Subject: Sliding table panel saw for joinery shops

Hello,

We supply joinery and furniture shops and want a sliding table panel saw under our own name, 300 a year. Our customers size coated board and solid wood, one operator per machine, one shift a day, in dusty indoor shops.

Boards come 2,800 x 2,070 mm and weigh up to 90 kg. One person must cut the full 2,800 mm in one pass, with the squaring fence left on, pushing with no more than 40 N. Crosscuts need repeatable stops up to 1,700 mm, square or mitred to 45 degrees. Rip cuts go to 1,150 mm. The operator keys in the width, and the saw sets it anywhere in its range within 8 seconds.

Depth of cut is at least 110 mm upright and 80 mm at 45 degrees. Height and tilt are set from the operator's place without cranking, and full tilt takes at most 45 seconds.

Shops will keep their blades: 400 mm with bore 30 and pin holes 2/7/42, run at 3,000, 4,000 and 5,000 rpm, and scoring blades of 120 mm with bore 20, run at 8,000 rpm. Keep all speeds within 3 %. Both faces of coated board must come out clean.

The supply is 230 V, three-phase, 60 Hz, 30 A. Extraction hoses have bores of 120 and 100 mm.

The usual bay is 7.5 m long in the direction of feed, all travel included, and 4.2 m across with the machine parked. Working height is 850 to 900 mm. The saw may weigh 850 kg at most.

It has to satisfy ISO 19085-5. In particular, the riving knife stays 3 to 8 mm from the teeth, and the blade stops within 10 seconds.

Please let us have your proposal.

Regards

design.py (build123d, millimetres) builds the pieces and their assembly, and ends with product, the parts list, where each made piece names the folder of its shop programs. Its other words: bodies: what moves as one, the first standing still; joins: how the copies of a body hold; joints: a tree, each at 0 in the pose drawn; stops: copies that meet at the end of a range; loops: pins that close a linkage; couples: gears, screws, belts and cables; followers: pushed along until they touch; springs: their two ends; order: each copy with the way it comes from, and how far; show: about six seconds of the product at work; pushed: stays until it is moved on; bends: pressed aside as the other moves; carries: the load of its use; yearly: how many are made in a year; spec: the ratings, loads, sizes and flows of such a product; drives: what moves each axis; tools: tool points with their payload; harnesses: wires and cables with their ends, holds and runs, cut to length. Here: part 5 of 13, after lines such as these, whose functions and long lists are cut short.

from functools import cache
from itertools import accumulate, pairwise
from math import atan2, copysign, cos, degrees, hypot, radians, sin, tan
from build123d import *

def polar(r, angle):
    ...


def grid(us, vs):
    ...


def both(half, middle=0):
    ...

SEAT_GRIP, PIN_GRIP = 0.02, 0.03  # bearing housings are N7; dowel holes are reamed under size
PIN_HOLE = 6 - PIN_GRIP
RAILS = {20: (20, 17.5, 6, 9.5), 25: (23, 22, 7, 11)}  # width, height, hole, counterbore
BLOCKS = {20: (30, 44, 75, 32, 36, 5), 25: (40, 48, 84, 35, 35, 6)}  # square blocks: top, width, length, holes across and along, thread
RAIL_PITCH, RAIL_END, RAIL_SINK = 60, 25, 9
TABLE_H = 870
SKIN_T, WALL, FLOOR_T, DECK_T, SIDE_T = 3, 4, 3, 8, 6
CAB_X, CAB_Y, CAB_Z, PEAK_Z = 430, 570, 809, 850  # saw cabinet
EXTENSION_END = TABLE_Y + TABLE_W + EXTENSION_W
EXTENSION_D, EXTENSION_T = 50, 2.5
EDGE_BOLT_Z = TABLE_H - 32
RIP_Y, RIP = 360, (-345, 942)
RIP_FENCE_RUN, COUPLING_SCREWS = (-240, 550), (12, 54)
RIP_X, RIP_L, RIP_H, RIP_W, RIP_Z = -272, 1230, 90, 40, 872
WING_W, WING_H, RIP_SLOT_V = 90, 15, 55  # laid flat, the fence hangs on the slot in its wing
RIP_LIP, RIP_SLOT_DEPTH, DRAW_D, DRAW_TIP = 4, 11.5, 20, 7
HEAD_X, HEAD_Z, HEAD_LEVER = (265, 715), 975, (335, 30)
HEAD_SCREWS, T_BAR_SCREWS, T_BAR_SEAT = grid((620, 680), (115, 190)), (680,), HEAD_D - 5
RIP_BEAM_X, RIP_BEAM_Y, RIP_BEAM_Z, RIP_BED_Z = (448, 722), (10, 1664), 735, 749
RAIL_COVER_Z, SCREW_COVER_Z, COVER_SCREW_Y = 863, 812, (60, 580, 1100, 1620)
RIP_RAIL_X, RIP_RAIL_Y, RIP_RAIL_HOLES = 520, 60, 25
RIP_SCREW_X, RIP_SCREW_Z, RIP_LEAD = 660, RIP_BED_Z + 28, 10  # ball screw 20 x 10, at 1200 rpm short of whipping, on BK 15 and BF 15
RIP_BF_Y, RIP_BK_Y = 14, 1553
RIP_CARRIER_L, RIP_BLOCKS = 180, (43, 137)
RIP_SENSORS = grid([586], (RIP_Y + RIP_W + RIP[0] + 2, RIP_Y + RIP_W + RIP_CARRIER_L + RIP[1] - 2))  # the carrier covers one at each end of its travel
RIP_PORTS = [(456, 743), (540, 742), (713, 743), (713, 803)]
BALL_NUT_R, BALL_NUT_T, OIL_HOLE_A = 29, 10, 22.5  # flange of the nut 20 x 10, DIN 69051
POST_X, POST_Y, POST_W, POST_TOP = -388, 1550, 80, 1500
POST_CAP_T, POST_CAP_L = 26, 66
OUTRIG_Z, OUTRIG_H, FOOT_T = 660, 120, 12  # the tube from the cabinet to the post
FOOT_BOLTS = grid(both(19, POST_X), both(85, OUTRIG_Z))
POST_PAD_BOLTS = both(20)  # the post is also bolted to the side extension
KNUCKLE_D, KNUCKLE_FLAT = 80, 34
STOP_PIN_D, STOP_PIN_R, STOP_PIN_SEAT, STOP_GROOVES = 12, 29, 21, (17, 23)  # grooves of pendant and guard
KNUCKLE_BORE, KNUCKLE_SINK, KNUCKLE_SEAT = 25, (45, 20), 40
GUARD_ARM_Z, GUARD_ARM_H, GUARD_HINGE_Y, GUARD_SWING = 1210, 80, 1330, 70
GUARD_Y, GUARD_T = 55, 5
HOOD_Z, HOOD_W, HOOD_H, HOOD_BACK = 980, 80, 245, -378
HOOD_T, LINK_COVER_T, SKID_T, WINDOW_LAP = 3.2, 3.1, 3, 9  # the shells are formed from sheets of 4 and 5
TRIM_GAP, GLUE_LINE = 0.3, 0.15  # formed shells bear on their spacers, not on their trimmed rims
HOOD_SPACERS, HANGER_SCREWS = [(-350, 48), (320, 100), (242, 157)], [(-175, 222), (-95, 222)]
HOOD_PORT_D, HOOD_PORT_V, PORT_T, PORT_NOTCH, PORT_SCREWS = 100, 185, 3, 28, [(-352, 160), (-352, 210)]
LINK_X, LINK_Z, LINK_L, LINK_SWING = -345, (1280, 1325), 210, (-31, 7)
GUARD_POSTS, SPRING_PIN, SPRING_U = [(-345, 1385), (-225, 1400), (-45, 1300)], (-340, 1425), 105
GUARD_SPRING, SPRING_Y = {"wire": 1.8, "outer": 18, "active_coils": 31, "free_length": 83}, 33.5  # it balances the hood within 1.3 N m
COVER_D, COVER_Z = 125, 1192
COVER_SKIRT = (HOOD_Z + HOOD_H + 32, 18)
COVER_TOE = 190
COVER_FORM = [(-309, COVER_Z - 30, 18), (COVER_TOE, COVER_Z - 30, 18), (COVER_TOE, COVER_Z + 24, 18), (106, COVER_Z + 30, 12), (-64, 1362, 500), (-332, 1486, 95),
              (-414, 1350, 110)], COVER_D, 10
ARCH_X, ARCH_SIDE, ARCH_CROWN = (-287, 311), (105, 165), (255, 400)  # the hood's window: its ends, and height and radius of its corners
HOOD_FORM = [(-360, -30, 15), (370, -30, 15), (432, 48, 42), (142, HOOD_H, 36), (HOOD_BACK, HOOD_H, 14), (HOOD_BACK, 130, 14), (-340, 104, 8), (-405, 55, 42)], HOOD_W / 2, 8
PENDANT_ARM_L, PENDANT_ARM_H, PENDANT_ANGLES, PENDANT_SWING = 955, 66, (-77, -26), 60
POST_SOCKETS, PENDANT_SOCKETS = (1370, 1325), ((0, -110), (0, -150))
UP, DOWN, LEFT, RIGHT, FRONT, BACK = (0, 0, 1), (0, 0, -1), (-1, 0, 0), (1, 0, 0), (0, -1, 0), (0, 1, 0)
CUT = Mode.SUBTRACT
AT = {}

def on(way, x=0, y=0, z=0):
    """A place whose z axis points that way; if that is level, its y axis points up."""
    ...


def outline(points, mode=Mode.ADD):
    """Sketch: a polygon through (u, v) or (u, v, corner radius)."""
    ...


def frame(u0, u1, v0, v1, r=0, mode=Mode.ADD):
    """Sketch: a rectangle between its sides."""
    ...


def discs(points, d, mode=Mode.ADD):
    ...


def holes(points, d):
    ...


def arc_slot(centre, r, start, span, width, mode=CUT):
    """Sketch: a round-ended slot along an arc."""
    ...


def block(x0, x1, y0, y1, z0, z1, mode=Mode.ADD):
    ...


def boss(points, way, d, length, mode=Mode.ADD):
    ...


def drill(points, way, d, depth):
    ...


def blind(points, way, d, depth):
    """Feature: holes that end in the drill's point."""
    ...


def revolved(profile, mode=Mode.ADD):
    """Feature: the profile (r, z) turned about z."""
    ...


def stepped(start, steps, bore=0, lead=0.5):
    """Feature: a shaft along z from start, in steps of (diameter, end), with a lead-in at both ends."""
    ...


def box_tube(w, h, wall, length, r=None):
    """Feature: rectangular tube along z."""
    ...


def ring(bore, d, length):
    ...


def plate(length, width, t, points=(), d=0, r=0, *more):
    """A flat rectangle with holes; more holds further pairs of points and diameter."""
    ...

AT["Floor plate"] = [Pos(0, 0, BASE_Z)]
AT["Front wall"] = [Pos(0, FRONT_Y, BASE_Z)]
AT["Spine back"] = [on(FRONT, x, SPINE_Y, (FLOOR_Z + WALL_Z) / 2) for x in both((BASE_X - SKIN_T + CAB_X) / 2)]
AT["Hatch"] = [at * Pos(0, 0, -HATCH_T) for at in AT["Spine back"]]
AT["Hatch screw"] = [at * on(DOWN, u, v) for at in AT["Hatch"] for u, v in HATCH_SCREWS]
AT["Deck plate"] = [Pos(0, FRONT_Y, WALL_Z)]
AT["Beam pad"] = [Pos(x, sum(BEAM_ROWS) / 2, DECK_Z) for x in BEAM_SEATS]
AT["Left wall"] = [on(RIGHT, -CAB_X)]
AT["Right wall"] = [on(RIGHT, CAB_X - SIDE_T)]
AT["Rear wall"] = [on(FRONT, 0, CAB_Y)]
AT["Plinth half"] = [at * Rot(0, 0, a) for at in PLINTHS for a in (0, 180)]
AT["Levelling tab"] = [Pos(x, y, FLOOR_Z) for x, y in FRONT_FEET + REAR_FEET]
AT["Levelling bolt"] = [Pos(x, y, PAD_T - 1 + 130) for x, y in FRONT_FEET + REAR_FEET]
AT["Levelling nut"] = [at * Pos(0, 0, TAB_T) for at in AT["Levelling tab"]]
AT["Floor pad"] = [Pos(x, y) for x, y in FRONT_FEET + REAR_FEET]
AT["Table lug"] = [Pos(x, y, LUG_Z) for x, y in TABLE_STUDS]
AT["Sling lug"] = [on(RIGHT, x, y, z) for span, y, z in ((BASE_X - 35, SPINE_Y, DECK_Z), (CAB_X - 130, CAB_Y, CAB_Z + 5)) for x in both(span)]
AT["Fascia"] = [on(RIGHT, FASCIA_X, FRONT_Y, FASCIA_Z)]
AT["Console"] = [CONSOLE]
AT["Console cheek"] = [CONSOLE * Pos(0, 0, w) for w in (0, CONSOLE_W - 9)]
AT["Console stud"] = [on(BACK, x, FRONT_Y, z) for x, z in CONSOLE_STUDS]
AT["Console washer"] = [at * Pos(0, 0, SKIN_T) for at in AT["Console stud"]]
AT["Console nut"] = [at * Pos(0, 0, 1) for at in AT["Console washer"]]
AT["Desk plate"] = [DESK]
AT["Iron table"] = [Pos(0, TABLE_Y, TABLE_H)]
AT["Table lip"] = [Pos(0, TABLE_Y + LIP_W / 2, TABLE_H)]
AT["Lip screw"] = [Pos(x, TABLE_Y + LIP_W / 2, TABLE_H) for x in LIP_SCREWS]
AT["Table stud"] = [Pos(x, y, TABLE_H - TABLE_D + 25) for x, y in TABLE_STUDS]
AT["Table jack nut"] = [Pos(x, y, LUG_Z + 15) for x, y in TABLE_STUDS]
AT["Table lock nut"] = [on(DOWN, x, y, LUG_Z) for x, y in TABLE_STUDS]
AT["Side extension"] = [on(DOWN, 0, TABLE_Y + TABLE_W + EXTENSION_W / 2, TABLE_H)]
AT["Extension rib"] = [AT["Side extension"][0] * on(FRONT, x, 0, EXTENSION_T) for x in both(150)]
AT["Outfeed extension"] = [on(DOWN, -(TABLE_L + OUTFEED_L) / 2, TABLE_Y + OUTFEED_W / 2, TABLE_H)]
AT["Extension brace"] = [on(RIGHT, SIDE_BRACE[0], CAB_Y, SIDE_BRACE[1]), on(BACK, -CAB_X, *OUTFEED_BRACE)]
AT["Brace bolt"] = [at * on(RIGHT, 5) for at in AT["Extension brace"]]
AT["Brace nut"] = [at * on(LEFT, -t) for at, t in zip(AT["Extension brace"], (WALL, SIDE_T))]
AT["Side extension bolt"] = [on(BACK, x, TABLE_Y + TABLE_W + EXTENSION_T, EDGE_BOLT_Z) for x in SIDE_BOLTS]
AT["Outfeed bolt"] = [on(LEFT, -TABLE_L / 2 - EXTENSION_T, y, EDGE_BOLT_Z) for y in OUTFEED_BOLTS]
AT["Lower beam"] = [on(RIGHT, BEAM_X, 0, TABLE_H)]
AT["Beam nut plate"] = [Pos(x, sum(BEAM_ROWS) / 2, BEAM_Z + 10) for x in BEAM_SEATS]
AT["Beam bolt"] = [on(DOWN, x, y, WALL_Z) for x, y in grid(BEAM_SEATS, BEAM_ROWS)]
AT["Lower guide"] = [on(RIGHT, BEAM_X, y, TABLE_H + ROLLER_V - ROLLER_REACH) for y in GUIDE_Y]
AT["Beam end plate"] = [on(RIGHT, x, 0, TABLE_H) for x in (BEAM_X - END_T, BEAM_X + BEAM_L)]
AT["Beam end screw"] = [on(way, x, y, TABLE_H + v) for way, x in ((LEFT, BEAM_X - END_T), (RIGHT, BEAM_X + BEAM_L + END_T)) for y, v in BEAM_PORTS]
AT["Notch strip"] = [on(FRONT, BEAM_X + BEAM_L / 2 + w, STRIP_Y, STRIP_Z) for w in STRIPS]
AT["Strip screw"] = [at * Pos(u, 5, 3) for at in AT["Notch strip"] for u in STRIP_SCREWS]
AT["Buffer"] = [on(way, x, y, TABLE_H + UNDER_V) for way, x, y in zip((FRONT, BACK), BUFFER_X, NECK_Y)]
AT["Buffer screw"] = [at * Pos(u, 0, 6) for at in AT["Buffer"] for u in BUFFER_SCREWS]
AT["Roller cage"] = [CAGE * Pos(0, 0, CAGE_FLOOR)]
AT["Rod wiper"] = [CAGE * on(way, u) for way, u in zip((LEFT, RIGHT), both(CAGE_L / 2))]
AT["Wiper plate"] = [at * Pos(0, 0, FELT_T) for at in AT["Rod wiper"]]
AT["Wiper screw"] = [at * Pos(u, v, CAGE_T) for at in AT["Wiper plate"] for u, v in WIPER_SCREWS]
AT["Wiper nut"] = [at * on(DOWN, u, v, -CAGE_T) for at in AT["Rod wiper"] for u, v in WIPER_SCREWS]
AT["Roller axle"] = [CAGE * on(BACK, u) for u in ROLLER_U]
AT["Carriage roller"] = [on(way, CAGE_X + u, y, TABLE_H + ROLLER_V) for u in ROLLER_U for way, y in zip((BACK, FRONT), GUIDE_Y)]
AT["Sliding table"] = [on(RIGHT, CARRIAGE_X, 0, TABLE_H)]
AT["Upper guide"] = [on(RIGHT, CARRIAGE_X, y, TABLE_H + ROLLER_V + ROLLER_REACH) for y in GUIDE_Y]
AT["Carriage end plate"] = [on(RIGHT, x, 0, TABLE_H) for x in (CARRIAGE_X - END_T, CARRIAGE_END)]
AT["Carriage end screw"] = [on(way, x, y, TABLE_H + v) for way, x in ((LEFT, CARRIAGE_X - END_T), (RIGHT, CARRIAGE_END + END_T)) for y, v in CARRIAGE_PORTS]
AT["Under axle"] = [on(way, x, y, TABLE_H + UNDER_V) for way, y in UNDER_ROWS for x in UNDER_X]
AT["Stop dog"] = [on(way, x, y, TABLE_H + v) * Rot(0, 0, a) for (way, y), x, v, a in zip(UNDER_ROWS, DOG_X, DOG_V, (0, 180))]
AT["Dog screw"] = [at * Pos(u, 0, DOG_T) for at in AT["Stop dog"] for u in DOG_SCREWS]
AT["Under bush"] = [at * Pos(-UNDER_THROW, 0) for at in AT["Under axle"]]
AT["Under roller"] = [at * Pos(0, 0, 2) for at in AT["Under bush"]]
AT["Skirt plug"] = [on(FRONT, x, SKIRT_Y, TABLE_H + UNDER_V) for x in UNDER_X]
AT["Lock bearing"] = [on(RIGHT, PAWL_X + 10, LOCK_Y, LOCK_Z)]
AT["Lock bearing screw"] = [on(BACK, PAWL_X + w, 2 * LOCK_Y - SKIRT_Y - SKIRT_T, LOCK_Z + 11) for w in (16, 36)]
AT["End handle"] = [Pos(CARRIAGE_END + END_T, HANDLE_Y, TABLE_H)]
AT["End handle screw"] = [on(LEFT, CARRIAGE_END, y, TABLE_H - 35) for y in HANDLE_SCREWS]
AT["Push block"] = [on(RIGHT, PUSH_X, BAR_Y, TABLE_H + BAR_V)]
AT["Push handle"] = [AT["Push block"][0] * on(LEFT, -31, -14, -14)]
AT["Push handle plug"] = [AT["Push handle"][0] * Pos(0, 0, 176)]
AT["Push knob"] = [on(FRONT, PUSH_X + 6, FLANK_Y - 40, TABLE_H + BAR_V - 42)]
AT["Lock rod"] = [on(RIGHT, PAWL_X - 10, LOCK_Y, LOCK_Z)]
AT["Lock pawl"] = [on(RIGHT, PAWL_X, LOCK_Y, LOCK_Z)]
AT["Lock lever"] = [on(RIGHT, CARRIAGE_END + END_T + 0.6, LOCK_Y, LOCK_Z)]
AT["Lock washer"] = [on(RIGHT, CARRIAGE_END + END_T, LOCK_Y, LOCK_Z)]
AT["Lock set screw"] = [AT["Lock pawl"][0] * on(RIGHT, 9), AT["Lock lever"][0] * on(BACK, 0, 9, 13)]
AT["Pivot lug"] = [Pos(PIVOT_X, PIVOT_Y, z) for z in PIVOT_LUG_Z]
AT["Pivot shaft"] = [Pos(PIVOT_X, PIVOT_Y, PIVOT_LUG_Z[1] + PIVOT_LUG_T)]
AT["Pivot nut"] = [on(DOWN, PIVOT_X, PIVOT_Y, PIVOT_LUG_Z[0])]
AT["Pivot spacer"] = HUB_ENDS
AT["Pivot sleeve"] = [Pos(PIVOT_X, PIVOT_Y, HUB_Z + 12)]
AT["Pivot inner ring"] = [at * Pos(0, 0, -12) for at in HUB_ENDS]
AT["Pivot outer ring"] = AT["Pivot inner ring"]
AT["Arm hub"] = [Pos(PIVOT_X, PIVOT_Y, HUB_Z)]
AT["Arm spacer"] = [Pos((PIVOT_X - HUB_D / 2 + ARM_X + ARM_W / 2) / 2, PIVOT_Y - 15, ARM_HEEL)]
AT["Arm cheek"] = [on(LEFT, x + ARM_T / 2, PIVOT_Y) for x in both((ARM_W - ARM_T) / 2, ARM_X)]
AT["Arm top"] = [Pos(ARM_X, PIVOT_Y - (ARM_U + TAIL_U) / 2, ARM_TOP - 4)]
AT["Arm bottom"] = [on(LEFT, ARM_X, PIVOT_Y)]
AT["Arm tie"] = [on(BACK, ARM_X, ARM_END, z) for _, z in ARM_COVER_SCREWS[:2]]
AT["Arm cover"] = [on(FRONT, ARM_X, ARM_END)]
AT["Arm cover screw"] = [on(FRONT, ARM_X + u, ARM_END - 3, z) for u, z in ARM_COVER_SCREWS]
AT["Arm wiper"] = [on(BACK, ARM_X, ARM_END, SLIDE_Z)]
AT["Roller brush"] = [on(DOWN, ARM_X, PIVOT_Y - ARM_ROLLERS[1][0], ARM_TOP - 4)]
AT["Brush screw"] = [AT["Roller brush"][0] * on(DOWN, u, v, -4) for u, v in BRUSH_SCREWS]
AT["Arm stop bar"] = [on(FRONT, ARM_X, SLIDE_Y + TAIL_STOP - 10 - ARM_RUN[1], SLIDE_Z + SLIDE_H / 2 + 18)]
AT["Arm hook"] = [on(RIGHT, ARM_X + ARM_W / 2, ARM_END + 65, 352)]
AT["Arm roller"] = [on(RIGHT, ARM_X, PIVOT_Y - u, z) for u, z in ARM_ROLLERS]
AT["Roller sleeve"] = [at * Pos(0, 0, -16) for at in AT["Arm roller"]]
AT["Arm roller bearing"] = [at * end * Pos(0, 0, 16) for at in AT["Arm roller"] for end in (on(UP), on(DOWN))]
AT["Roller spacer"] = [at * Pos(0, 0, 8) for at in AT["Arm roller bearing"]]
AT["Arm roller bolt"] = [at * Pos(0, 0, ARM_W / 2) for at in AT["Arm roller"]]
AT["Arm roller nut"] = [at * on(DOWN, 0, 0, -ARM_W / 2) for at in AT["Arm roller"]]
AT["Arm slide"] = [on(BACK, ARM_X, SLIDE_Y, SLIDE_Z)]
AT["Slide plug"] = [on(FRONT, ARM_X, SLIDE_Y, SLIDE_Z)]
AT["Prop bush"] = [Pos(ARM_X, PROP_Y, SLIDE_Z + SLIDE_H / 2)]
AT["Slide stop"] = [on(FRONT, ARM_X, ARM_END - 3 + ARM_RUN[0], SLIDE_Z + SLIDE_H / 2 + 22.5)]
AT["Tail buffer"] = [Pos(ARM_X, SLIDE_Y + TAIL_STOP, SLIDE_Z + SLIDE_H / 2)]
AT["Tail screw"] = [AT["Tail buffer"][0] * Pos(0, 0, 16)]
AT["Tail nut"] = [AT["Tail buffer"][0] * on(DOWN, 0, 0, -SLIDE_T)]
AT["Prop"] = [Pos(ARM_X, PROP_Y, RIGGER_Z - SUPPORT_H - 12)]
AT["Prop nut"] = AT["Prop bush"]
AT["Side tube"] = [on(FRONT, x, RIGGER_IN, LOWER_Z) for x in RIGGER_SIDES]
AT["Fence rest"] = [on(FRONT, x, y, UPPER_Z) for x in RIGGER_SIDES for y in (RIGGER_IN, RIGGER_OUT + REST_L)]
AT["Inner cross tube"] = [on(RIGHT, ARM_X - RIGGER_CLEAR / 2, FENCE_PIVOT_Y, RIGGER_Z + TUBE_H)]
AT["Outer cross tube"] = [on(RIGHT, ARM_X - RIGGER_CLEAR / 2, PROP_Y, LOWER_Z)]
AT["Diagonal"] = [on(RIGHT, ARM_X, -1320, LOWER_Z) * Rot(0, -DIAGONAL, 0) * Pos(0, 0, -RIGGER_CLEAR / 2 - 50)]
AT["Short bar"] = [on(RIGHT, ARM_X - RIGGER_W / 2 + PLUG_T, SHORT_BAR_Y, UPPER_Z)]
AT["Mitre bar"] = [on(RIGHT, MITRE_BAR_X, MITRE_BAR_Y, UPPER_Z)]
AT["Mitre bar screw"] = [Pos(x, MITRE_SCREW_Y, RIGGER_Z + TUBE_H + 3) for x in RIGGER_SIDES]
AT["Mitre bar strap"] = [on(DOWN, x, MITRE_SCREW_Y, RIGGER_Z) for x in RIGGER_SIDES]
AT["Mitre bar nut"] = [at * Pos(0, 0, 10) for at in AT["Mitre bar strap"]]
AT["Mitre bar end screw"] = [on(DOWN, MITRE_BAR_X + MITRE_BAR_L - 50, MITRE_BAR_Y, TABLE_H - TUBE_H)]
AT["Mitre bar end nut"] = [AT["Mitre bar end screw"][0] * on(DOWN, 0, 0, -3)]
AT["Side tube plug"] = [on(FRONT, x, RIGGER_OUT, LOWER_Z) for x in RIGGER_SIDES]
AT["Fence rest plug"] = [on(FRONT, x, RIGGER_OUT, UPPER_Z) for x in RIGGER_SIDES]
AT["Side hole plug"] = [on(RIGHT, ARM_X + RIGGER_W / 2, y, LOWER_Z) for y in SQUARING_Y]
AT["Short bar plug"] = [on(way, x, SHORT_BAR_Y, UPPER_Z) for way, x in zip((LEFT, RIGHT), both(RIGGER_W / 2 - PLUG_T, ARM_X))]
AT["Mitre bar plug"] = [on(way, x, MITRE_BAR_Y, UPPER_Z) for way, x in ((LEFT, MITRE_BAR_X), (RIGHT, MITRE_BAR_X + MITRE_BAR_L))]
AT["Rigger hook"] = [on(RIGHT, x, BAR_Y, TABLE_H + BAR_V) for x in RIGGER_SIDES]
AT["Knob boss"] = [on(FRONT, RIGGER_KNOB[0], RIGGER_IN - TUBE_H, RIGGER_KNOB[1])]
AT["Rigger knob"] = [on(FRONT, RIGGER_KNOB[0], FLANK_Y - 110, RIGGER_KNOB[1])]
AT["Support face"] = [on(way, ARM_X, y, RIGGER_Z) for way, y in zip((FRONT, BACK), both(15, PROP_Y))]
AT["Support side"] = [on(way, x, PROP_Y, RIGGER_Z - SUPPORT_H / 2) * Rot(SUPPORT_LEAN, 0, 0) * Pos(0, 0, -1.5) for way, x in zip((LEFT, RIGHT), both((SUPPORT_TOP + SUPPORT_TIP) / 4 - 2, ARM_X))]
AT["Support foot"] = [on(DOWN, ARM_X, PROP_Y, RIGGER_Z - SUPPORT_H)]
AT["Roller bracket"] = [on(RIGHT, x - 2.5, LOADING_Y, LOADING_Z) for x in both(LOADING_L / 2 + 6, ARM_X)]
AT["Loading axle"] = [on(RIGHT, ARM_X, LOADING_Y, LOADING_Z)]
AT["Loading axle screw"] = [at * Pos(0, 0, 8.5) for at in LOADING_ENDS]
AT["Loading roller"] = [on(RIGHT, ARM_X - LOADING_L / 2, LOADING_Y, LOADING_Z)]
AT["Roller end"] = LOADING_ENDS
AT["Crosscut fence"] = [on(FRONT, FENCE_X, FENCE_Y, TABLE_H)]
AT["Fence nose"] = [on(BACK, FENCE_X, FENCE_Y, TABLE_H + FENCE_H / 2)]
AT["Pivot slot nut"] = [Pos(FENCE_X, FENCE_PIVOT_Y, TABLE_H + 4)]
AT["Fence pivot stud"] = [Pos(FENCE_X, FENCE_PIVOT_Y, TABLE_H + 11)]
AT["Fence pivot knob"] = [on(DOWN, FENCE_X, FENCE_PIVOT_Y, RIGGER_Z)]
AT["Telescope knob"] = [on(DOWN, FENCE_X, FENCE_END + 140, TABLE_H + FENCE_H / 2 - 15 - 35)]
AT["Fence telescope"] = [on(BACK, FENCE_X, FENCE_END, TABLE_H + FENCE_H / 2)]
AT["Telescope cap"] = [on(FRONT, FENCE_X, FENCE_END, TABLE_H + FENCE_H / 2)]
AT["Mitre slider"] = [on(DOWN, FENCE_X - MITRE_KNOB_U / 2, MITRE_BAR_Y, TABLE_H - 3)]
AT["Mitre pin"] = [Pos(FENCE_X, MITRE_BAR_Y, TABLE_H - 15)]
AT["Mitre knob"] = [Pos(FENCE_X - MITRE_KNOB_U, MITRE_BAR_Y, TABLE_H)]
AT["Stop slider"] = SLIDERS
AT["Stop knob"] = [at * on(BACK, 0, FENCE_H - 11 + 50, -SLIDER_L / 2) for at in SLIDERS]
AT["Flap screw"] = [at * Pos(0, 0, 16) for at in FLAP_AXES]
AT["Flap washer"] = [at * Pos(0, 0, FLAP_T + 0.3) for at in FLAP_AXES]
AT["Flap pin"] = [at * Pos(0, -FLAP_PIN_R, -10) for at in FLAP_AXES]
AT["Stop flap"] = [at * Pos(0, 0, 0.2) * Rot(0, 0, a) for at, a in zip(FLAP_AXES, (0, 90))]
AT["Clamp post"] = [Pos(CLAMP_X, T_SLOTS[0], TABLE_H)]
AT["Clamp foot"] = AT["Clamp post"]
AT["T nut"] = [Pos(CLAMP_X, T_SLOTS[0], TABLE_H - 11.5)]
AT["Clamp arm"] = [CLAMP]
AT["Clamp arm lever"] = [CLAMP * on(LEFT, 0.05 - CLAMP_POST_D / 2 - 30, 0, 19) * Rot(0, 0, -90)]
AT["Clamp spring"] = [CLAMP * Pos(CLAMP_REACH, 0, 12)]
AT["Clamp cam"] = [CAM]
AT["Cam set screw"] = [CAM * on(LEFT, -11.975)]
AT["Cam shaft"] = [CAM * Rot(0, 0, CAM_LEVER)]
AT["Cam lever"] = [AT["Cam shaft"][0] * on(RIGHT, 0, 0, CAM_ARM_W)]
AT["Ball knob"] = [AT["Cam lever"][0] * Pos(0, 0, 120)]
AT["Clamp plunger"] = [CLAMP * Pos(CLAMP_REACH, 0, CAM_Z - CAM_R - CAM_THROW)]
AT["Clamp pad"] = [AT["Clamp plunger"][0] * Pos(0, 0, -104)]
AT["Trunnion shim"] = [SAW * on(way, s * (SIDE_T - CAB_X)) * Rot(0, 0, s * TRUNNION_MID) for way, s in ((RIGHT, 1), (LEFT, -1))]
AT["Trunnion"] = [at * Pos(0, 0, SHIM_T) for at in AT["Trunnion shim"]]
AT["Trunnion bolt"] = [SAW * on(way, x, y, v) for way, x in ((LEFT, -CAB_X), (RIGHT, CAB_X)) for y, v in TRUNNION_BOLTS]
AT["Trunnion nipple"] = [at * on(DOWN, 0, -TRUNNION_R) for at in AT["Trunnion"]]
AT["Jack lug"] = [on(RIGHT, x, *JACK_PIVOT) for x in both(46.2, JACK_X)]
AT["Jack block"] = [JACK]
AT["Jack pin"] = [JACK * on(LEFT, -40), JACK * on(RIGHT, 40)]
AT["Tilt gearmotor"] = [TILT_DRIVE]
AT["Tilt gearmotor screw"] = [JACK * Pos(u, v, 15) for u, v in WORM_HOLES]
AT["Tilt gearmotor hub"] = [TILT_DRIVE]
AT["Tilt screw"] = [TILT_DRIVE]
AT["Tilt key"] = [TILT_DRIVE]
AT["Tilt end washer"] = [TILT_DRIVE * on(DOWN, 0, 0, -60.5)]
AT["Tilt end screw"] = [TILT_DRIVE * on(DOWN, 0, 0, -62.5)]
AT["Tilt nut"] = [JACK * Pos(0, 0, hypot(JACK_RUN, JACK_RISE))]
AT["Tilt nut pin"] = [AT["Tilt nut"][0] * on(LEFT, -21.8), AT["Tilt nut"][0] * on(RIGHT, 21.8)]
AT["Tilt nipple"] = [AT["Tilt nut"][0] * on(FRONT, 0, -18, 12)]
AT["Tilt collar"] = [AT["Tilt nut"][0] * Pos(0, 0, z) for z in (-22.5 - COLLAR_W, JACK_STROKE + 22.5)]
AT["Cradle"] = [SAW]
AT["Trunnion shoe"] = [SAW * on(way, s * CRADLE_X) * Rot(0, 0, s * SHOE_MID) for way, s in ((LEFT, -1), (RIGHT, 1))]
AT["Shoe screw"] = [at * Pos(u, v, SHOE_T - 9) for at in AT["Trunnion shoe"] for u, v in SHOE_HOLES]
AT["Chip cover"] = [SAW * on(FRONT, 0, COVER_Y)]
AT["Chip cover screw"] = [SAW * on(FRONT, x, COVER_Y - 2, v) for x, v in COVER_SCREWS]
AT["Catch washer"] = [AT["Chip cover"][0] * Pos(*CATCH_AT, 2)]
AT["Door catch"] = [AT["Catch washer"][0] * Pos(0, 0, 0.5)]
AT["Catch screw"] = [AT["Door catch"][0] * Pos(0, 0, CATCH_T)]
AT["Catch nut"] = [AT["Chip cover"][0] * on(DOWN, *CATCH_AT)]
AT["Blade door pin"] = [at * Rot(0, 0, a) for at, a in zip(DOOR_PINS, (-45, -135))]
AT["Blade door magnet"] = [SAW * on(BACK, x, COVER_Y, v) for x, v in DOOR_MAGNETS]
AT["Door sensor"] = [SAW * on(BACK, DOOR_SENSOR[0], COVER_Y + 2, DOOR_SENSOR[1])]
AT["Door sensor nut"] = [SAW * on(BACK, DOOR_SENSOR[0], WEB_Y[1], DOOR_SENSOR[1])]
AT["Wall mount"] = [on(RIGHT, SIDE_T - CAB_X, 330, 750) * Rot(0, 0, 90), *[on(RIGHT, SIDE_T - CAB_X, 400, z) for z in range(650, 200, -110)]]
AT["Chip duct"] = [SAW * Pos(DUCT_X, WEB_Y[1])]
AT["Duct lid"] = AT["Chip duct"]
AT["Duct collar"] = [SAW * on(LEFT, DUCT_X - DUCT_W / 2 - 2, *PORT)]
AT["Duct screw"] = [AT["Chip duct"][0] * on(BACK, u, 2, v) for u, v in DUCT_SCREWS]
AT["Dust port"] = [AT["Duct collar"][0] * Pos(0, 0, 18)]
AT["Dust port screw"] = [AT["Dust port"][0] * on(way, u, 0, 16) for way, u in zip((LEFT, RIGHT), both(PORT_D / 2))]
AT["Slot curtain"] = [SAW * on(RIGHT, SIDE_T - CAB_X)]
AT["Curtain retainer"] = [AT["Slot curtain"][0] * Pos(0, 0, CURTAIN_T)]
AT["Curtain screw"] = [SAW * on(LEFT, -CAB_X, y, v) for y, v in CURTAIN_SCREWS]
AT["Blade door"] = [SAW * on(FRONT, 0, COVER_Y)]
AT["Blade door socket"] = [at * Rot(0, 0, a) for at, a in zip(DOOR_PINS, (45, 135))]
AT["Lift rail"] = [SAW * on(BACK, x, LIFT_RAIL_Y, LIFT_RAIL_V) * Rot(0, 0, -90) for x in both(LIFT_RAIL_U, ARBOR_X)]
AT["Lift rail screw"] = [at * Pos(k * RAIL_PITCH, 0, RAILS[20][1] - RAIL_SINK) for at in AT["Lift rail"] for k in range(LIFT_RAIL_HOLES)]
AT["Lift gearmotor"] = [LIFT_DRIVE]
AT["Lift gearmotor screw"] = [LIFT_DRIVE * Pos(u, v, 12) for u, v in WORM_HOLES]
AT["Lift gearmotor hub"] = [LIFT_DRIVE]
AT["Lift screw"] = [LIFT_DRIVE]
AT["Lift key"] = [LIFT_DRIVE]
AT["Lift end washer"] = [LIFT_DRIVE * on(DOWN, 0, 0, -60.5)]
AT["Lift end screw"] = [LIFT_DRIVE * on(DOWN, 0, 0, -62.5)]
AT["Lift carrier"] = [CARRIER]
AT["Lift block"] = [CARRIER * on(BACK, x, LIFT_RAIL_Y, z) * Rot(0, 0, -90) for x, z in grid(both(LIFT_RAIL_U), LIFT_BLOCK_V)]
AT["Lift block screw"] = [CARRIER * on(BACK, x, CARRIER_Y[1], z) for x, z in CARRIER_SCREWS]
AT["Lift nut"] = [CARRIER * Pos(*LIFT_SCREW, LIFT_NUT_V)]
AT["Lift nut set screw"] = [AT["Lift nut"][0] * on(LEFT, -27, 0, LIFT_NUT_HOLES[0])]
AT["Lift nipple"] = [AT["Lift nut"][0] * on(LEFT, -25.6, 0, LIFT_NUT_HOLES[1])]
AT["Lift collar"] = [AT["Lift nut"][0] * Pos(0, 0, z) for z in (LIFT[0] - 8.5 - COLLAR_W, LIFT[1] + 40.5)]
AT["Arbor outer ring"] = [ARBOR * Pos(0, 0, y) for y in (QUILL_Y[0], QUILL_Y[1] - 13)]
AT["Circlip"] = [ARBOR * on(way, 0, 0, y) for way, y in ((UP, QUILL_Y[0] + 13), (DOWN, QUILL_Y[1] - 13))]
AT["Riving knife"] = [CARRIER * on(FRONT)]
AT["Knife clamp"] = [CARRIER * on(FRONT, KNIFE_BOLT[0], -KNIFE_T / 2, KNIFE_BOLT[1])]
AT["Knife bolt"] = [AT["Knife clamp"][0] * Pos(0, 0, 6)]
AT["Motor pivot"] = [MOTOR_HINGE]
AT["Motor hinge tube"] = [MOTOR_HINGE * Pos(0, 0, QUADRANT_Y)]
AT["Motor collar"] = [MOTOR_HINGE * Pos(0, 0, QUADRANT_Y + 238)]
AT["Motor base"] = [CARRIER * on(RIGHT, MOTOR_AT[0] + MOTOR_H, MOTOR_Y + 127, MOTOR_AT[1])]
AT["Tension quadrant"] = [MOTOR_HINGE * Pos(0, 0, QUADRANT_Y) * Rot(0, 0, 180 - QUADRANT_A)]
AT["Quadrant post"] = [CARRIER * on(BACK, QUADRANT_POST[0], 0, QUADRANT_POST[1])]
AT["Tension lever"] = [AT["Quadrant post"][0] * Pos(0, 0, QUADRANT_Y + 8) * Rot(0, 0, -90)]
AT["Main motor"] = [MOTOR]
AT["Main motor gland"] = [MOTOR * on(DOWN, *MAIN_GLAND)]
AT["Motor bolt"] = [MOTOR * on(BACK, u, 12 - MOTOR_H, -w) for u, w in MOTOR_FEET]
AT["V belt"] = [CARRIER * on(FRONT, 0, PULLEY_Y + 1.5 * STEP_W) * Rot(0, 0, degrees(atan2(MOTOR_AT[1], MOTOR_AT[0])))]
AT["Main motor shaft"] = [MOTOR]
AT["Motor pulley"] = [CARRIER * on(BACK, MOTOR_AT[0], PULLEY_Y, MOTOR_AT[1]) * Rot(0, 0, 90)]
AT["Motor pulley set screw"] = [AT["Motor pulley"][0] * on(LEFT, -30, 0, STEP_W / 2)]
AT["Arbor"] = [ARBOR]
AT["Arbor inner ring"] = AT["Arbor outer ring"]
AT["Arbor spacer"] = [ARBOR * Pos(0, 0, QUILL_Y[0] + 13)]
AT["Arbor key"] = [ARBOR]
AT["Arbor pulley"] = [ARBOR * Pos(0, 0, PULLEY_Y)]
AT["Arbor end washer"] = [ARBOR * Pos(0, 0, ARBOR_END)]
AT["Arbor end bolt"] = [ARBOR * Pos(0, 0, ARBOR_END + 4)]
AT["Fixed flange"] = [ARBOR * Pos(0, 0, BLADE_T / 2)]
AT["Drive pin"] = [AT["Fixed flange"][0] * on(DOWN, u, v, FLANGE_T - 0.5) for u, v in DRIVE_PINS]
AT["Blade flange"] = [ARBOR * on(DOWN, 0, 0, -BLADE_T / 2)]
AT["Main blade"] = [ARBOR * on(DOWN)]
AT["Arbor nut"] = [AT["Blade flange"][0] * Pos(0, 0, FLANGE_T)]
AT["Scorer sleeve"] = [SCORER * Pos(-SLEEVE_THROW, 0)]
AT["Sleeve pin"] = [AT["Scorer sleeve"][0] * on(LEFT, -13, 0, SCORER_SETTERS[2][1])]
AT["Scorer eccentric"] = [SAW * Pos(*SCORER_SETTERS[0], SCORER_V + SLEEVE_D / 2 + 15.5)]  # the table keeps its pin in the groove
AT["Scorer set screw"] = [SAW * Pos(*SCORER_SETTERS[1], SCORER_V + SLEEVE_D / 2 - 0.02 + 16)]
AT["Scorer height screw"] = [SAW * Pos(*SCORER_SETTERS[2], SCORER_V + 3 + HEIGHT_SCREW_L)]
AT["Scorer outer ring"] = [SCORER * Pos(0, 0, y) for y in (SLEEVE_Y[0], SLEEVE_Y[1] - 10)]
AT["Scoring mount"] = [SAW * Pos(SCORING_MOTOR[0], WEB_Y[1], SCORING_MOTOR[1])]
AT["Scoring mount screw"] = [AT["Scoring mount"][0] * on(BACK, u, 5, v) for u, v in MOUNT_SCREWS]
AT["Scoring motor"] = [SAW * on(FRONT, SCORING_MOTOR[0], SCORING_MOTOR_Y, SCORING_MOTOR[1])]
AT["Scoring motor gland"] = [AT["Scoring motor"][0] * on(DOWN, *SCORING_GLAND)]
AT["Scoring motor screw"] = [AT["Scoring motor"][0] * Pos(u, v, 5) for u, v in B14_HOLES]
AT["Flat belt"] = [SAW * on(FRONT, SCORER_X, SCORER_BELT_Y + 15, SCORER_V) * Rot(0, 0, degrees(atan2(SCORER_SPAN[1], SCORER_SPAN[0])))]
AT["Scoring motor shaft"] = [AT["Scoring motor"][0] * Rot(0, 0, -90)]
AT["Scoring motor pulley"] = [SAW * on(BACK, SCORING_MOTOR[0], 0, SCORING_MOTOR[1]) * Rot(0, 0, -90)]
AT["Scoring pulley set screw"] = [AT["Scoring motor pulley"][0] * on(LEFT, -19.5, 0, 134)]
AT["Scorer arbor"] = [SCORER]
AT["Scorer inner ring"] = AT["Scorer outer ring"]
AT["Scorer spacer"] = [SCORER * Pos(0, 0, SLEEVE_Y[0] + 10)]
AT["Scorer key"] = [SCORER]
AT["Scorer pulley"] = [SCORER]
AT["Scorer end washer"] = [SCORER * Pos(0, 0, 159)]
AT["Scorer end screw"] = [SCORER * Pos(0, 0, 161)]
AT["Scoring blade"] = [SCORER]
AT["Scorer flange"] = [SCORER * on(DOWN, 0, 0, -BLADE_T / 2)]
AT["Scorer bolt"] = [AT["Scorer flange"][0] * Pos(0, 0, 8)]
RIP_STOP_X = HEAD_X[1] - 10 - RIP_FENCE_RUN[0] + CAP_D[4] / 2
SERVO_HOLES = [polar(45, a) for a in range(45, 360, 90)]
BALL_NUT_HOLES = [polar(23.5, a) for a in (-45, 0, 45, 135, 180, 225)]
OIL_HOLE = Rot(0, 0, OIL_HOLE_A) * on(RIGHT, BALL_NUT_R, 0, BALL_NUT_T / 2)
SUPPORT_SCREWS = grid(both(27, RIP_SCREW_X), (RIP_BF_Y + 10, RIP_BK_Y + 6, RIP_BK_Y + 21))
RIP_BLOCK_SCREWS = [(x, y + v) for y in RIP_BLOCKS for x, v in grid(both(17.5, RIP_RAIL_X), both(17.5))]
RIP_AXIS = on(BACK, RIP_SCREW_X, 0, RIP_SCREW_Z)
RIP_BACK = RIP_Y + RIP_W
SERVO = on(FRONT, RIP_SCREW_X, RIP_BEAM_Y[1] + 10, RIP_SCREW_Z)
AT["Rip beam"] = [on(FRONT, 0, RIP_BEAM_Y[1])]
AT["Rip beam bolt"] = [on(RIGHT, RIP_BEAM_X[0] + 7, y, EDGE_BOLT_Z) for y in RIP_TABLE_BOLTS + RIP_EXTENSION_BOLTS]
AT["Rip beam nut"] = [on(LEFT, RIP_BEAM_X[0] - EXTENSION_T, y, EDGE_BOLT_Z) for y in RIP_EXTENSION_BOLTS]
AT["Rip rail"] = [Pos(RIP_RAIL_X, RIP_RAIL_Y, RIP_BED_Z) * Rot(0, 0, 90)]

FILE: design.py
AT["Rip rail screw"] = [AT["Rip rail"][0] * Pos(k * RAIL_PITCH, 0, RAILS[25][1] - RAIL_SINK) for k in range(RIP_RAIL_HOLES)]
AT["Floating support"] = [RIP_AXIS * Pos(0, 0, RIP_BF_Y)]
AT["Fixed support"] = [RIP_AXIS * Pos(0, 0, RIP_BK_Y)]
AT["Support screw"] = [Pos(x, y, RIP_SCREW_Z + 10) for x, y in SUPPORT_SCREWS]
AT["Rip sensor"] = [on(DOWN, x, y, RIP_BED_Z + BLOCKS[25][0] - 1) for x, y in RIP_SENSORS]
AT["Rip sensor nut"] = [on(DOWN, x, y, RIP_BEAM_Z) for x, y in RIP_SENSORS]
AT["Beam mount"] = [on(DOWN, 555, y, RIP_BEAM_Z) for y in (*range(210, 500, 140), *range(730, 1400, 130))]
AT["Servo plate"] = [on(FRONT, 0, RIP_BEAM_Y[1] + 10)]
AT["Servo plate screw"] = [on(BACK, x, RIP_BEAM_Y[1] + 10, z) for x, z in RIP_PORTS]
AT["Rip end plate"] = [on(FRONT, 0, RIP_BEAM_Y[0])]
AT["Rip end screw"] = [on(FRONT, x, RIP_BEAM_Y[0] - 2, z) for x, z in RIP_PORTS]
AT["Servo"] = [SERVO]
AT["Servo screw"] = [SERVO * on(DOWN, u, v, -8) for u, v in SERVO_HOLES]
AT["Rail cover"] = [on(FRONT, 0, RIP_BEAM_Y[1], RAIL_COVER_Z)]
AT["Screw cover"] = [on(FRONT, 0, RIP_BEAM_Y[1], SCREW_COVER_Z)]
AT["Rip cover screw"] = [Pos(x, y, z + 1.5) for x, z in ((RIP_BEAM_X[0] + 16, RAIL_COVER_Z), (RIP_BEAM_X[1] - 13, SCREW_COVER_Z)) for y in COVER_SCREW_Y]
AT["Ball screw"] = [RIP_AXIS]
AT["Screw buffer"] = [RIP_AXIS * Pos(0, 0, y) for y in (RIP_BF_Y + 20.5, RIP_BK_Y - 20.5)]
AT["Coupling"] = [RIP_AXIS * Pos(0, 0, RIP_BK_Y + 41)]
AT["Coupling screw"] = [AT["Coupling"][0] * on(BACK, 14, 5, z) for z in COUPLING_SCREWS]
AT["Servo shaft"] = [SERVO * Pos(0, 0, -20)]
AT["Rip carrier"] = [on(FRONT, 0, RIP_BACK + RIP_CARRIER_L)]
AT["Rip block"] = [Pos(RIP_RAIL_X, RIP_BACK + y, RIP_BED_Z) * Rot(0, 0, 90) for y in RIP_BLOCKS]
AT["Rip block screw"] = [Pos(x, RIP_BACK + y, 808) for x, y in RIP_BLOCK_SCREWS]
AT["Ball nut"] = [RIP_AXIS * Pos(0, 0, RIP_BACK + RIP_CARRIER_L)]
AT["Ball nut screw"] = [AT["Ball nut"][0] * Pos(u, v, BALL_NUT_T) for u, v in BALL_NUT_HOLES]
AT["Ball nut nipple"] = [AT["Ball nut"][0] * OIL_HOLE]
AT["Fence head"] = [Pos(0, RIP_BACK, TABLE_H)]
AT["Fence head screw"] = [Pos(x, RIP_Y + y, TABLE_H + 24) for x, y in HEAD_SCREWS]
AT["T bar"] = [on(RIGHT, HEAD_X[0] + 10, RIP_BACK, RIP_Z + RIP_SLOT_V)]
AT["T bar screw"] = [on(BACK, x, RIP_BACK + T_BAR_SEAT, RIP_Z + RIP_SLOT_V) for x in T_BAR_SCREWS]  # set so that the fence just slides
AT["Draw pin"] = [on(BACK, HEAD_LEVER[0], RIP_BACK, RIP_Z + RIP_SLOT_V)]
AT["Rip fence lever"] = [Pos(HEAD_LEVER[0], RIP_BACK + HEAD_LEVER[1], RIP_Z + RIP_SLOT_V + DRAW_TIP + 45) * Rot(0, 0, 75)]
AT["Rip fence"] = [on(RIGHT, RIP_X, RIP_Y, RIP_Z)]
AT["Rip stop screw"] = [on(BACK, RIP_STOP_X, RIP_BACK - RIP_SLOT_DEPTH, RIP_Z + RIP_SLOT_V)]


# --- Overarm


@cache
def make_overarm_post():
    with BuildPart() as p:
        box_tube(POST_W, POST_W, 4, POST_TOP - OUTRIG_Z + OUTRIG_H / 2)
        drill([(0, 0, OUTRIG_H / 2)], FRONT, 50, POST_W)  # the pendant's cables pass inside
        drill([(0, 0, z - OUTRIG_Z + OUTRIG_H / 2) for z in POST_SOCKETS], BACK, 20, POST_W)
        drill([(u, 0, EDGE_BOLT_Z - OUTRIG_Z + OUTRIG_H / 2) for u in POST_PAD_BOLTS], FRONT, 8, POST_W)
    return p.part


@cache
def make_overarm_tube():
    with BuildPart() as p:
        box_tube(60, OUTRIG_H, 4, POST_Y - POST_W / 2 - CAB_Y - FOOT_T)
    return p.part


def overarm_flange(d):
    with BuildPart() as p:
        with BuildSketch():
            RectangleRounded(72, 210, 5)
            Circle(20, mode=CUT)
            holes([(x - POST_X, z - OUTRIG_Z) for x, z in FOOT_BOLTS], d)
        extrude(amount=FOOT_T)
    return p.part


@cache
def make_overarm_foot():
    return overarm_flange(13)


@cache
def make_overarm_backing():
    return overarm_flange(12)


@cache
def make_post_pad():
    return plate(60, 30, POST_Y - POST_W / 2 - EXTENSION_END, grid(POST_PAD_BOLTS, [0]), 8, 3)


@cache
def make_post_cap():
    """The shank of the shoulder's screw stands deep in its boss, so that the thread takes no bending."""
    with BuildPart() as p:
        add(plate(POST_W, POST_W, POST_CAP_T, r=8))
        boss([(0, 0)], DOWN, POST_W - 10, POST_CAP_L - POST_CAP_T)
        drill([(0, 0, POST_CAP_T)], DOWN, 20, POST_CAP_L)
        drill([(0, 0, POST_CAP_T)], DOWN, KNUCKLE_BORE, KNUCKLE_SEAT)
        blind([(*polar(-STOP_PIN_R, PENDANT_ANGLES[0]), POST_CAP_T)], DOWN, STOP_PIN_D - PIN_GRIP, STOP_PIN_SEAT + 1)
    return p.part


def knuckle(height, bore):
    """Feature: a hub with a flat toward +x for its tube."""
    stepped(0, [(KNUCKLE_D, height)], bore=bore, lead=2)
    block(KNUCKLE_FLAT, KNUCKLE_D, -KNUCKLE_D, KNUCKLE_D, 0, height, CUT)


def stop_groove(swing, depth):
    """Feature: the groove in a knuckle's underside that lets it swing between two angles on a stop pin."""
    with BuildSketch() as groove:
        arc_slot((0, 0), STOP_PIN_R, 180 - swing[1], swing[1] - swing[0], STOP_PIN_D + 0.2, Mode.ADD)
    extrude(groove.sketch, depth, mode=CUT)


@cache
def make_upper_knuckle():
    """The upper half of shoulder, elbow and wrist."""
    with BuildPart() as p:
        knuckle(PENDANT_ARM_H, KNUCKLE_BORE)
        stop_groove(both(PENDANT_SWING), STOP_GROOVES[0])
        drill([(0, 0, PENDANT_ARM_H)], DOWN, *KNUCKLE_SINK)
    return p.part


@cache
def make_forearm_knuckle():
    """The lower half of the elbow, which holds its screw and its stop pin."""
    with BuildPart() as p:
        knuckle(PENDANT_ARM_H, 20)
        drill([(0, 0, PENDANT_ARM_H)], DOWN, KNUCKLE_BORE, KNUCKLE_SEAT)
        blind([(*polar(STOP_PIN_R, PENDANT_ANGLES[0] - PENDANT_ANGLES[1]), PENDANT_ARM_H)], DOWN, STOP_PIN_D - PIN_GRIP, STOP_PIN_SEAT + 2)
    return p.part


@cache
def make_guard_knuckle():
    with BuildPart() as p:
        knuckle(GUARD_ARM_H - 0.2, 16.03)
        stop_groove((-GUARD_SWING, 0), STOP_GROOVES[1])
    return p.part


@cache
def make_pendant_tube():
    with BuildPart() as p:
        box_tube(40, 60, 2.5, PENDANT_ARM_L - 2 * KNUCKLE_FLAT)
    return p.part


@cache
def make_guard_collar():
    with BuildPart() as p:
        box_tube(POST_W + 20, POST_W + 20, 9.8, GUARD_ARM_H + 16, 15)
        drill([(0, 0, z) for z in (24, 72)], RIGHT, 10, POST_W)
    return p.part


@cache
def make_guard_stub():
    with BuildPart() as p:
        box_tube(40, GUARD_ARM_H, 3, FORK_L - KNUCKLE_D / 2 - 4)
    return p.part


def guard_fork(d, pin):
    with BuildPart() as p:
        with BuildSketch():
            outline([(-35, FORK_L), (-40, -40, 38), (40, -40, 38), (35, FORK_L)])
            holes([(0, 0)], d)
            if pin:
                holes([(0, STOP_PIN_R)], STOP_PIN_D - PIN_GRIP)
        extrude(amount=8)
    return p.part


@cache
def make_lower_fork():
    return guard_fork(16, True)


@cache
def make_upper_fork():
    return guard_fork(16.5, False)


@cache
def make_guard_arm():
    with BuildPart() as p:
        box_tube(40, GUARD_ARM_H, 3, GUARD_HINGE_Y - KNUCKLE_FLAT - GUARD_Y - GUARD_T)
    return p.part


FORK_L = POST_Y - POST_W / 2 - 10 - GUARD_HINGE_Y
GUARD_HINGE = Pos(POST_X, GUARD_HINGE_Y, GUARD_ARM_Z - GUARD_ARM_H / 2)
SHOULDER = Pos(POST_X, POST_Y, POST_TOP + POST_CAP_T + 2) * Rot(0, 0, PENDANT_ANGLES[0])
ELBOW = SHOULDER * Pos(PENDANT_ARM_L, 0, -PENDANT_ARM_H - 2) * Rot(0, 0, PENDANT_ANGLES[1] - PENDANT_ANGLES[0])
KNUCKLE_GRIP = PENDANT_ARM_H - KNUCKLE_SINK[1]
FAR_END = Pos(PENDANT_ARM_L, 0) * Rot(0, 0, 180)
WRIST = ELBOW * FAR_END
AT["Overarm backing"] = [on(FRONT, POST_X, CAB_Y - WALL, OUTRIG_Z)]
AT["Cable bush"] = [AT["Overarm backing"][0] * Pos(0, 0, FOOT_T)]
AT["Overarm foot"] = [on(BACK, POST_X, CAB_Y, OUTRIG_Z)]
AT["Overarm bolt"] = [on(BACK, x, CAB_Y + FOOT_T, z) for x, z in FOOT_BOLTS]
AT["Overarm tube"] = [on(BACK, POST_X, CAB_Y + FOOT_T, OUTRIG_Z)]
AT["Overarm post"] = [Pos(POST_X, POST_Y, OUTRIG_Z - OUTRIG_H / 2)]
AT["Post socket"] = [on(BACK, POST_X, POST_Y + POST_W / 2, z) for z in POST_SOCKETS]
AT["Post pad"] = [on(BACK, POST_X, EXTENSION_END, EDGE_BOLT_Z)]
AT["Post pad bolt"] = [on(FRONT, POST_X + u, EXTENSION_END - EXTENSION_T, EDGE_BOLT_Z) for u in POST_PAD_BOLTS]
AT["Post cap"] = [Pos(POST_X, POST_Y, POST_TOP)]
AT["Shoulder pin"] = [SHOULDER * Pos(-STOP_PIN_R, 0, -2 - STOP_PIN_SEAT)]
AT["Shoulder washer"] = [SHOULDER * Pos(0, 0, z) for z in (-2, KNUCKLE_GRIP)]
AT["Shoulder screw"] = [SHOULDER * Pos(0, 0, KNUCKLE_GRIP + 2)]
AT["Guard collar"] = [Pos(POST_X, POST_Y, GUARD_ARM_Z - GUARD_ARM_H / 2 - 8)]

AT["Collar bolt"] = [AT["Guard collar"][0] * on(RIGHT, POST_W / 2 + 20, 0, z) for z in (24, 72)]
AT["Guard stub"] = [GUARD_HINGE * on(FRONT, 0, FORK_L, GUARD_ARM_H / 2)]
AT["Lower fork"] = [GUARD_HINGE * Pos(0, 0, -8)]
AT["Upper fork"] = [GUARD_HINGE * Pos(0, 0, GUARD_ARM_H)]
AT["Guard stop pin"] = [GUARD_HINGE * Pos(0, STOP_PIN_R, -8)]
AT["Guard lever"] = [GUARD_HINGE * Pos(0, 0, GUARD_ARM_H + 8) * Rot(0, 0, -80)]
AT["Guard knuckle"] = [GUARD_HINGE * Rot(0, 0, -90)]
AT["Guard arm"] = [GUARD_HINGE * on(FRONT, 0, -KNUCKLE_FLAT, GUARD_ARM_H / 2)]


# --- Blade guard; sketches are (x, height)


def formed_body(corners, depth, r, wall=0):
    """A thermoformed shell as a solid, less a wall all round."""
    with BuildPart(mode=Mode.PRIVATE) as p:
        with BuildSketch():
            outline(corners)
            if wall:
                offset(amount=-wall)
        extrude(amount=depth - wall, taper=3)
        fillet(p.edges().group_by(Axis.Z)[-1], r - wall)
    return p.part


@cache
def make_guard_plate():
    with BuildPart() as p:
        with BuildSketch():
            outline(COVER_FORM[0])
            frame(-500, 300, COVER_Z - 40, COVER_Z, mode=CUT)
            frame(COVER_TOE - 100, 300, COVER_Z, COVER_SKIRT[0], mode=CUT)
            frame(POST_X - 26, -290, *both(48, GUARD_ARM_Z), 8)
            holes([(LINK_X, z) for z in LINK_Z], 10)
            holes(GUARD_POSTS, 5.5)
            holes([SPRING_PIN, *LINK_STOPS], PIN_HOLE)
        extrude(amount=GUARD_T)
    return p.part


@cache
def make_link_cover():
    with BuildPart() as p:
        add(formed_body(*COVER_FORM))
        add(formed_body(*COVER_FORM, LINK_COVER_T), mode=CUT)
        split(bisect_by=Plane.XY.offset(TRIM_GAP))
        block(-500, 300, COVER_Z - 40, COVER_Z, 0, COVER_D, CUT)
        block(-500, 300, COVER_Z, COVER_SKIRT[0], 0, COVER_D - COVER_SKIRT[1], CUT)  # the hood rises into it
    return p.part


@cache
def make_cover_post():
    with BuildPart() as p:
        boss([(0, 0)], UP, 16, COVER_D - LINK_COVER_T)
        blind([(0, 0)], UP, 3.8, 18)
    return p.part


@cache
def make_guard_link():
    with BuildPart() as p:
        with BuildSketch():
            with Locations((LINK_L / 2, 0)):
                SlotCenterToCenter(LINK_L, 22)
            holes([(0, 0), (LINK_L, 0)], 8)
            holes([(SPRING_U, 0)], PIN_HOLE)
        extrude(amount=6)
    return p.part


@cache
def make_hood_hanger():
    x = LINK_X + LINK_L
    with BuildPart() as p:
        with BuildSketch():
            outline([(x - 55, 208, 6), (x + 55, 208, 6), (x + 55, 236, 6), (x + 12, 275, 20), (x + 12, LINK_Z[1] - HOOD_Z + 12, 11),
                     (x - 12, LINK_Z[1] - HOOD_Z + 12, 11), (x - 12, 275, 20), (x - 55, 236, 6)])
            holes([(x, z - HOOD_Z) for z in LINK_Z], 10)
            holes(HANGER_SCREWS, 5.5)
        extrude(amount=5)
    return p.part


@cache
def make_guard_spring():
    return ring(GUARD_SPRING["outer"] - 2 * GUARD_SPRING["wire"], GUARD_SPRING["outer"], SPRING_RUN.length - 4)


@cache
def make_spring_post(length):
    """A grooved pin with a neck for the hook of a spring."""
    with BuildPart() as p:
        stepped(0, [(6, length - 5.2), (4, length - 2.8), (6, length)])
    return p.part


def hood_arch():
    """Sketch: the opening of the hood's window, a basket arch."""
    left, right = ARCH_X
    outline([(left, 0), (right, 0), (right, *ARCH_SIDE), ((left + right) / 2, *ARCH_CROWN), (left, *ARCH_SIDE)])


@cache
def make_hood_front():
    with BuildPart() as p:
        add(formed_body(*HOOD_FORM))
        add(formed_body(*HOOD_FORM, HOOD_T), mode=CUT)
        split(bisect_by=Plane.XY.offset(TRIM_GAP))
        block(-500, 500, -40, 0, 0, HOOD_W, CUT)
        block(HOOD_BACK - 5, HOOD_BACK + 8, *both(42, HOOD_PORT_V), 0, PORT_NOTCH, CUT)
        with BuildSketch():
            hood_arch()
            discs(HOOD_SPACERS + HANGER_SCREWS + PORT_SCREWS, 5.5)
        extrude(amount=HOOD_W, mode=CUT)
    return p.part


@cache
def make_hood_back():
    with BuildPart() as p:
        add(make_hood_front())
        mirror(about=Plane.XY, mode=Mode.REPLACE)
    return p.part


@cache
def make_hood_window():
    with BuildPart() as p:
        with BuildSketch():
            hood_arch()
            offset(amount=WINDOW_LAP, kind=Kind.INTERSECTION)
            split(bisect_by=Plane.ZX)
        extrude(amount=2)
    return p.part


@cache
def make_hood_skid():
    return plate(590, 36, SKID_T, r=4)


@cache
def make_hood_spacer():
    length = HOOD_W - 2 * HOOD_T
    with BuildPart() as p:
        Cylinder(5, length)
        for way, z in zip((UP, DOWN), both(length / 2)):
            blind([(0, 0, z)], way, 5, 17)
    return p.part


def hood_port_moulding():
    """A spigot on a plate, with an ear on each side of the hood; it parts in the back of the plate."""
    t = PORT_T
    with BuildPart(mode=Mode.PRIVATE) as p:
        with BuildSketch(Plane.YZ):
            outline([(-57, 0), (-56, -36, 8), (0, -46, 120), (56, -34, 8), (57, 0)])
        extrude(amount=HOOD_W, both=True)
        with BuildSketch(Plane.XZ):
            for s in (-1, 1):
                outline([(s * (HOOD_W / 2 + u), v) for u, v in ((0, 0), (0.45, -46), (t - 0.25, -46), (t + 0.2, 0))][::s])
        extrude(amount=70, both=True, mode=Mode.INTERSECT)
        with BuildSketch():
            RectangleRounded(HOOD_PORT_D + 4, 122, 6)
            RectangleRounded(64, 64, 14, mode=CUT)
        extrude(amount=3)
        revolved([(HOOD_PORT_D / 2 - 2.5, 3), (HOOD_PORT_D / 2, 3), (HOOD_PORT_D / 2 - 0.35, 32), (HOOD_PORT_D / 2 - 2.15, 32)])
        spigot = [edge for edge in p.edges().filter_by(GeomType.CIRCLE).filter_by_position(Axis.Z, 2.9, 3.1) if edge.radius > HOOD_PORT_D / 3]
        ears = [edge for edge in p.edges().filter_by(Axis.Y).filter_by_position(Axis.Z, -0.1, 0.1) if abs(abs(edge.center().X) - HOOD_W / 2) < 2 * t]
        fillet(spigot + ears, 1)
    return p.part


@cache
def make_hood_port():
    with BuildPart() as p:
        add(hood_port_moulding())
        drill([(-HOOD_W, v - HOOD_PORT_V, HOOD_BACK - u) for u, v in PORT_SCREWS], RIGHT, 5.5, 2 * HOOD_W)
    return p.part


@cache
def make_hood_grip():
    with BuildPart() as p:
        revolved([(0, 0), (11, 0), (11, 6), (19, 8, 3), (19, 24, 8), (0, 24)])
    return p.part


HOOD = on(FRONT, 0, 0, HOOD_Z)
LINK_STOPS = [(LINK_X + 60 * cos(radians(a)) - s * 14.1 * sin(radians(a)), z + 60 * sin(radians(a)) + s * 14.1 * cos(radians(a))) for a, z, s in zip(LINK_SWING, LINK_Z, (-1, 1))]
SPRING_TOP, SPRING_END = Vector(SPRING_PIN[0], SPRING_Y, SPRING_PIN[1]), Vector(LINK_X + SPRING_U, SPRING_Y, LINK_Z[1])
SPRING_RUN = SPRING_END - SPRING_TOP
AT["Guard plate"] = [on(FRONT, 0, GUARD_Y + GUARD_T)]
AT["Link cover"] = [on(FRONT, 0, GUARD_Y)]
AT["Cover post"] = [on(FRONT, x, GUARD_Y, z) for x, z in GUARD_POSTS]
AT["Cover post screw"] = [on(BACK, x, GUARD_Y + GUARD_T, z) for x, z in GUARD_POSTS]
AT["Link stop pin"] = [on(FRONT, x, GUARD_Y + GUARD_T, z) for x, z in LINK_STOPS]
AT["Spring anchor"] = [on(FRONT, *SPRING_TOP) * Pos(0, 0, -26)]
AT["Guard spring"] = [Plane(SPRING_TOP, z_dir=SPRING_RUN).location * Pos(0, 0, 2)]
AT["Guard link"] = [on(FRONT, LINK_X, GUARD_Y - 2, z) for z in LINK_Z]
AT["Link screw"] = [at * end for at in AT["Guard link"] for end in (on(DOWN, 0, 0, -12), Pos(LINK_L, 0, 18))]
AT["Link washer"] = [at * Pos(0, 0, z) for at in AT["Link screw"] for z in (-12, -5)]
AT["Link disc spring"] = [at * Pos(0, 0, -3) for at in AT["Link screw"]]
AT["Spring pin"] = [on(FRONT, *SPRING_END) * Pos(0, 0, -21)]
AT["Hood front"] = [HOOD]
AT["Hood back"] = [HOOD]
AT["Hood window"] = [HOOD * Pos(0, 0, w - 1) for w in both(HOOD_W / 2 - HOOD_T - 1)]
AT["Hood skid"] = [HOOD * Pos(12, 18, w - SKID_T / 2) for w in both((HOOD_W + SKID_T) / 2 - HOOD_T)]
AT["Hood spacer"] = [HOOD * Pos(u, v) for u, v in HOOD_SPACERS + HANGER_SCREWS]
AT["Hood hanger"] = [HOOD * Pos(0, 0, -HOOD_W / 2 - 5)]
AT["Hood screw"] = [at * Pos(0, 0, HOOD_W / 2) for at in AT["Hood spacer"]] + [HOOD * on(DOWN, u, v, -HOOD_W / 2) for u, v in HOOD_SPACERS]
AT["Hanger screw"] = [HOOD * on(DOWN, u, v, -HOOD_W / 2 - 5) for u, v in HANGER_SCREWS]
AT["Hood port"] = [on(LEFT, HOOD_BACK, 0, HOOD_Z + HOOD_PORT_V)]
AT["Hood port screw"] = [HOOD * on(way, u, v, w) for way, w in zip((DOWN, UP), both(HOOD_W / 2 + PORT_T)) for u, v in PORT_SCREWS]
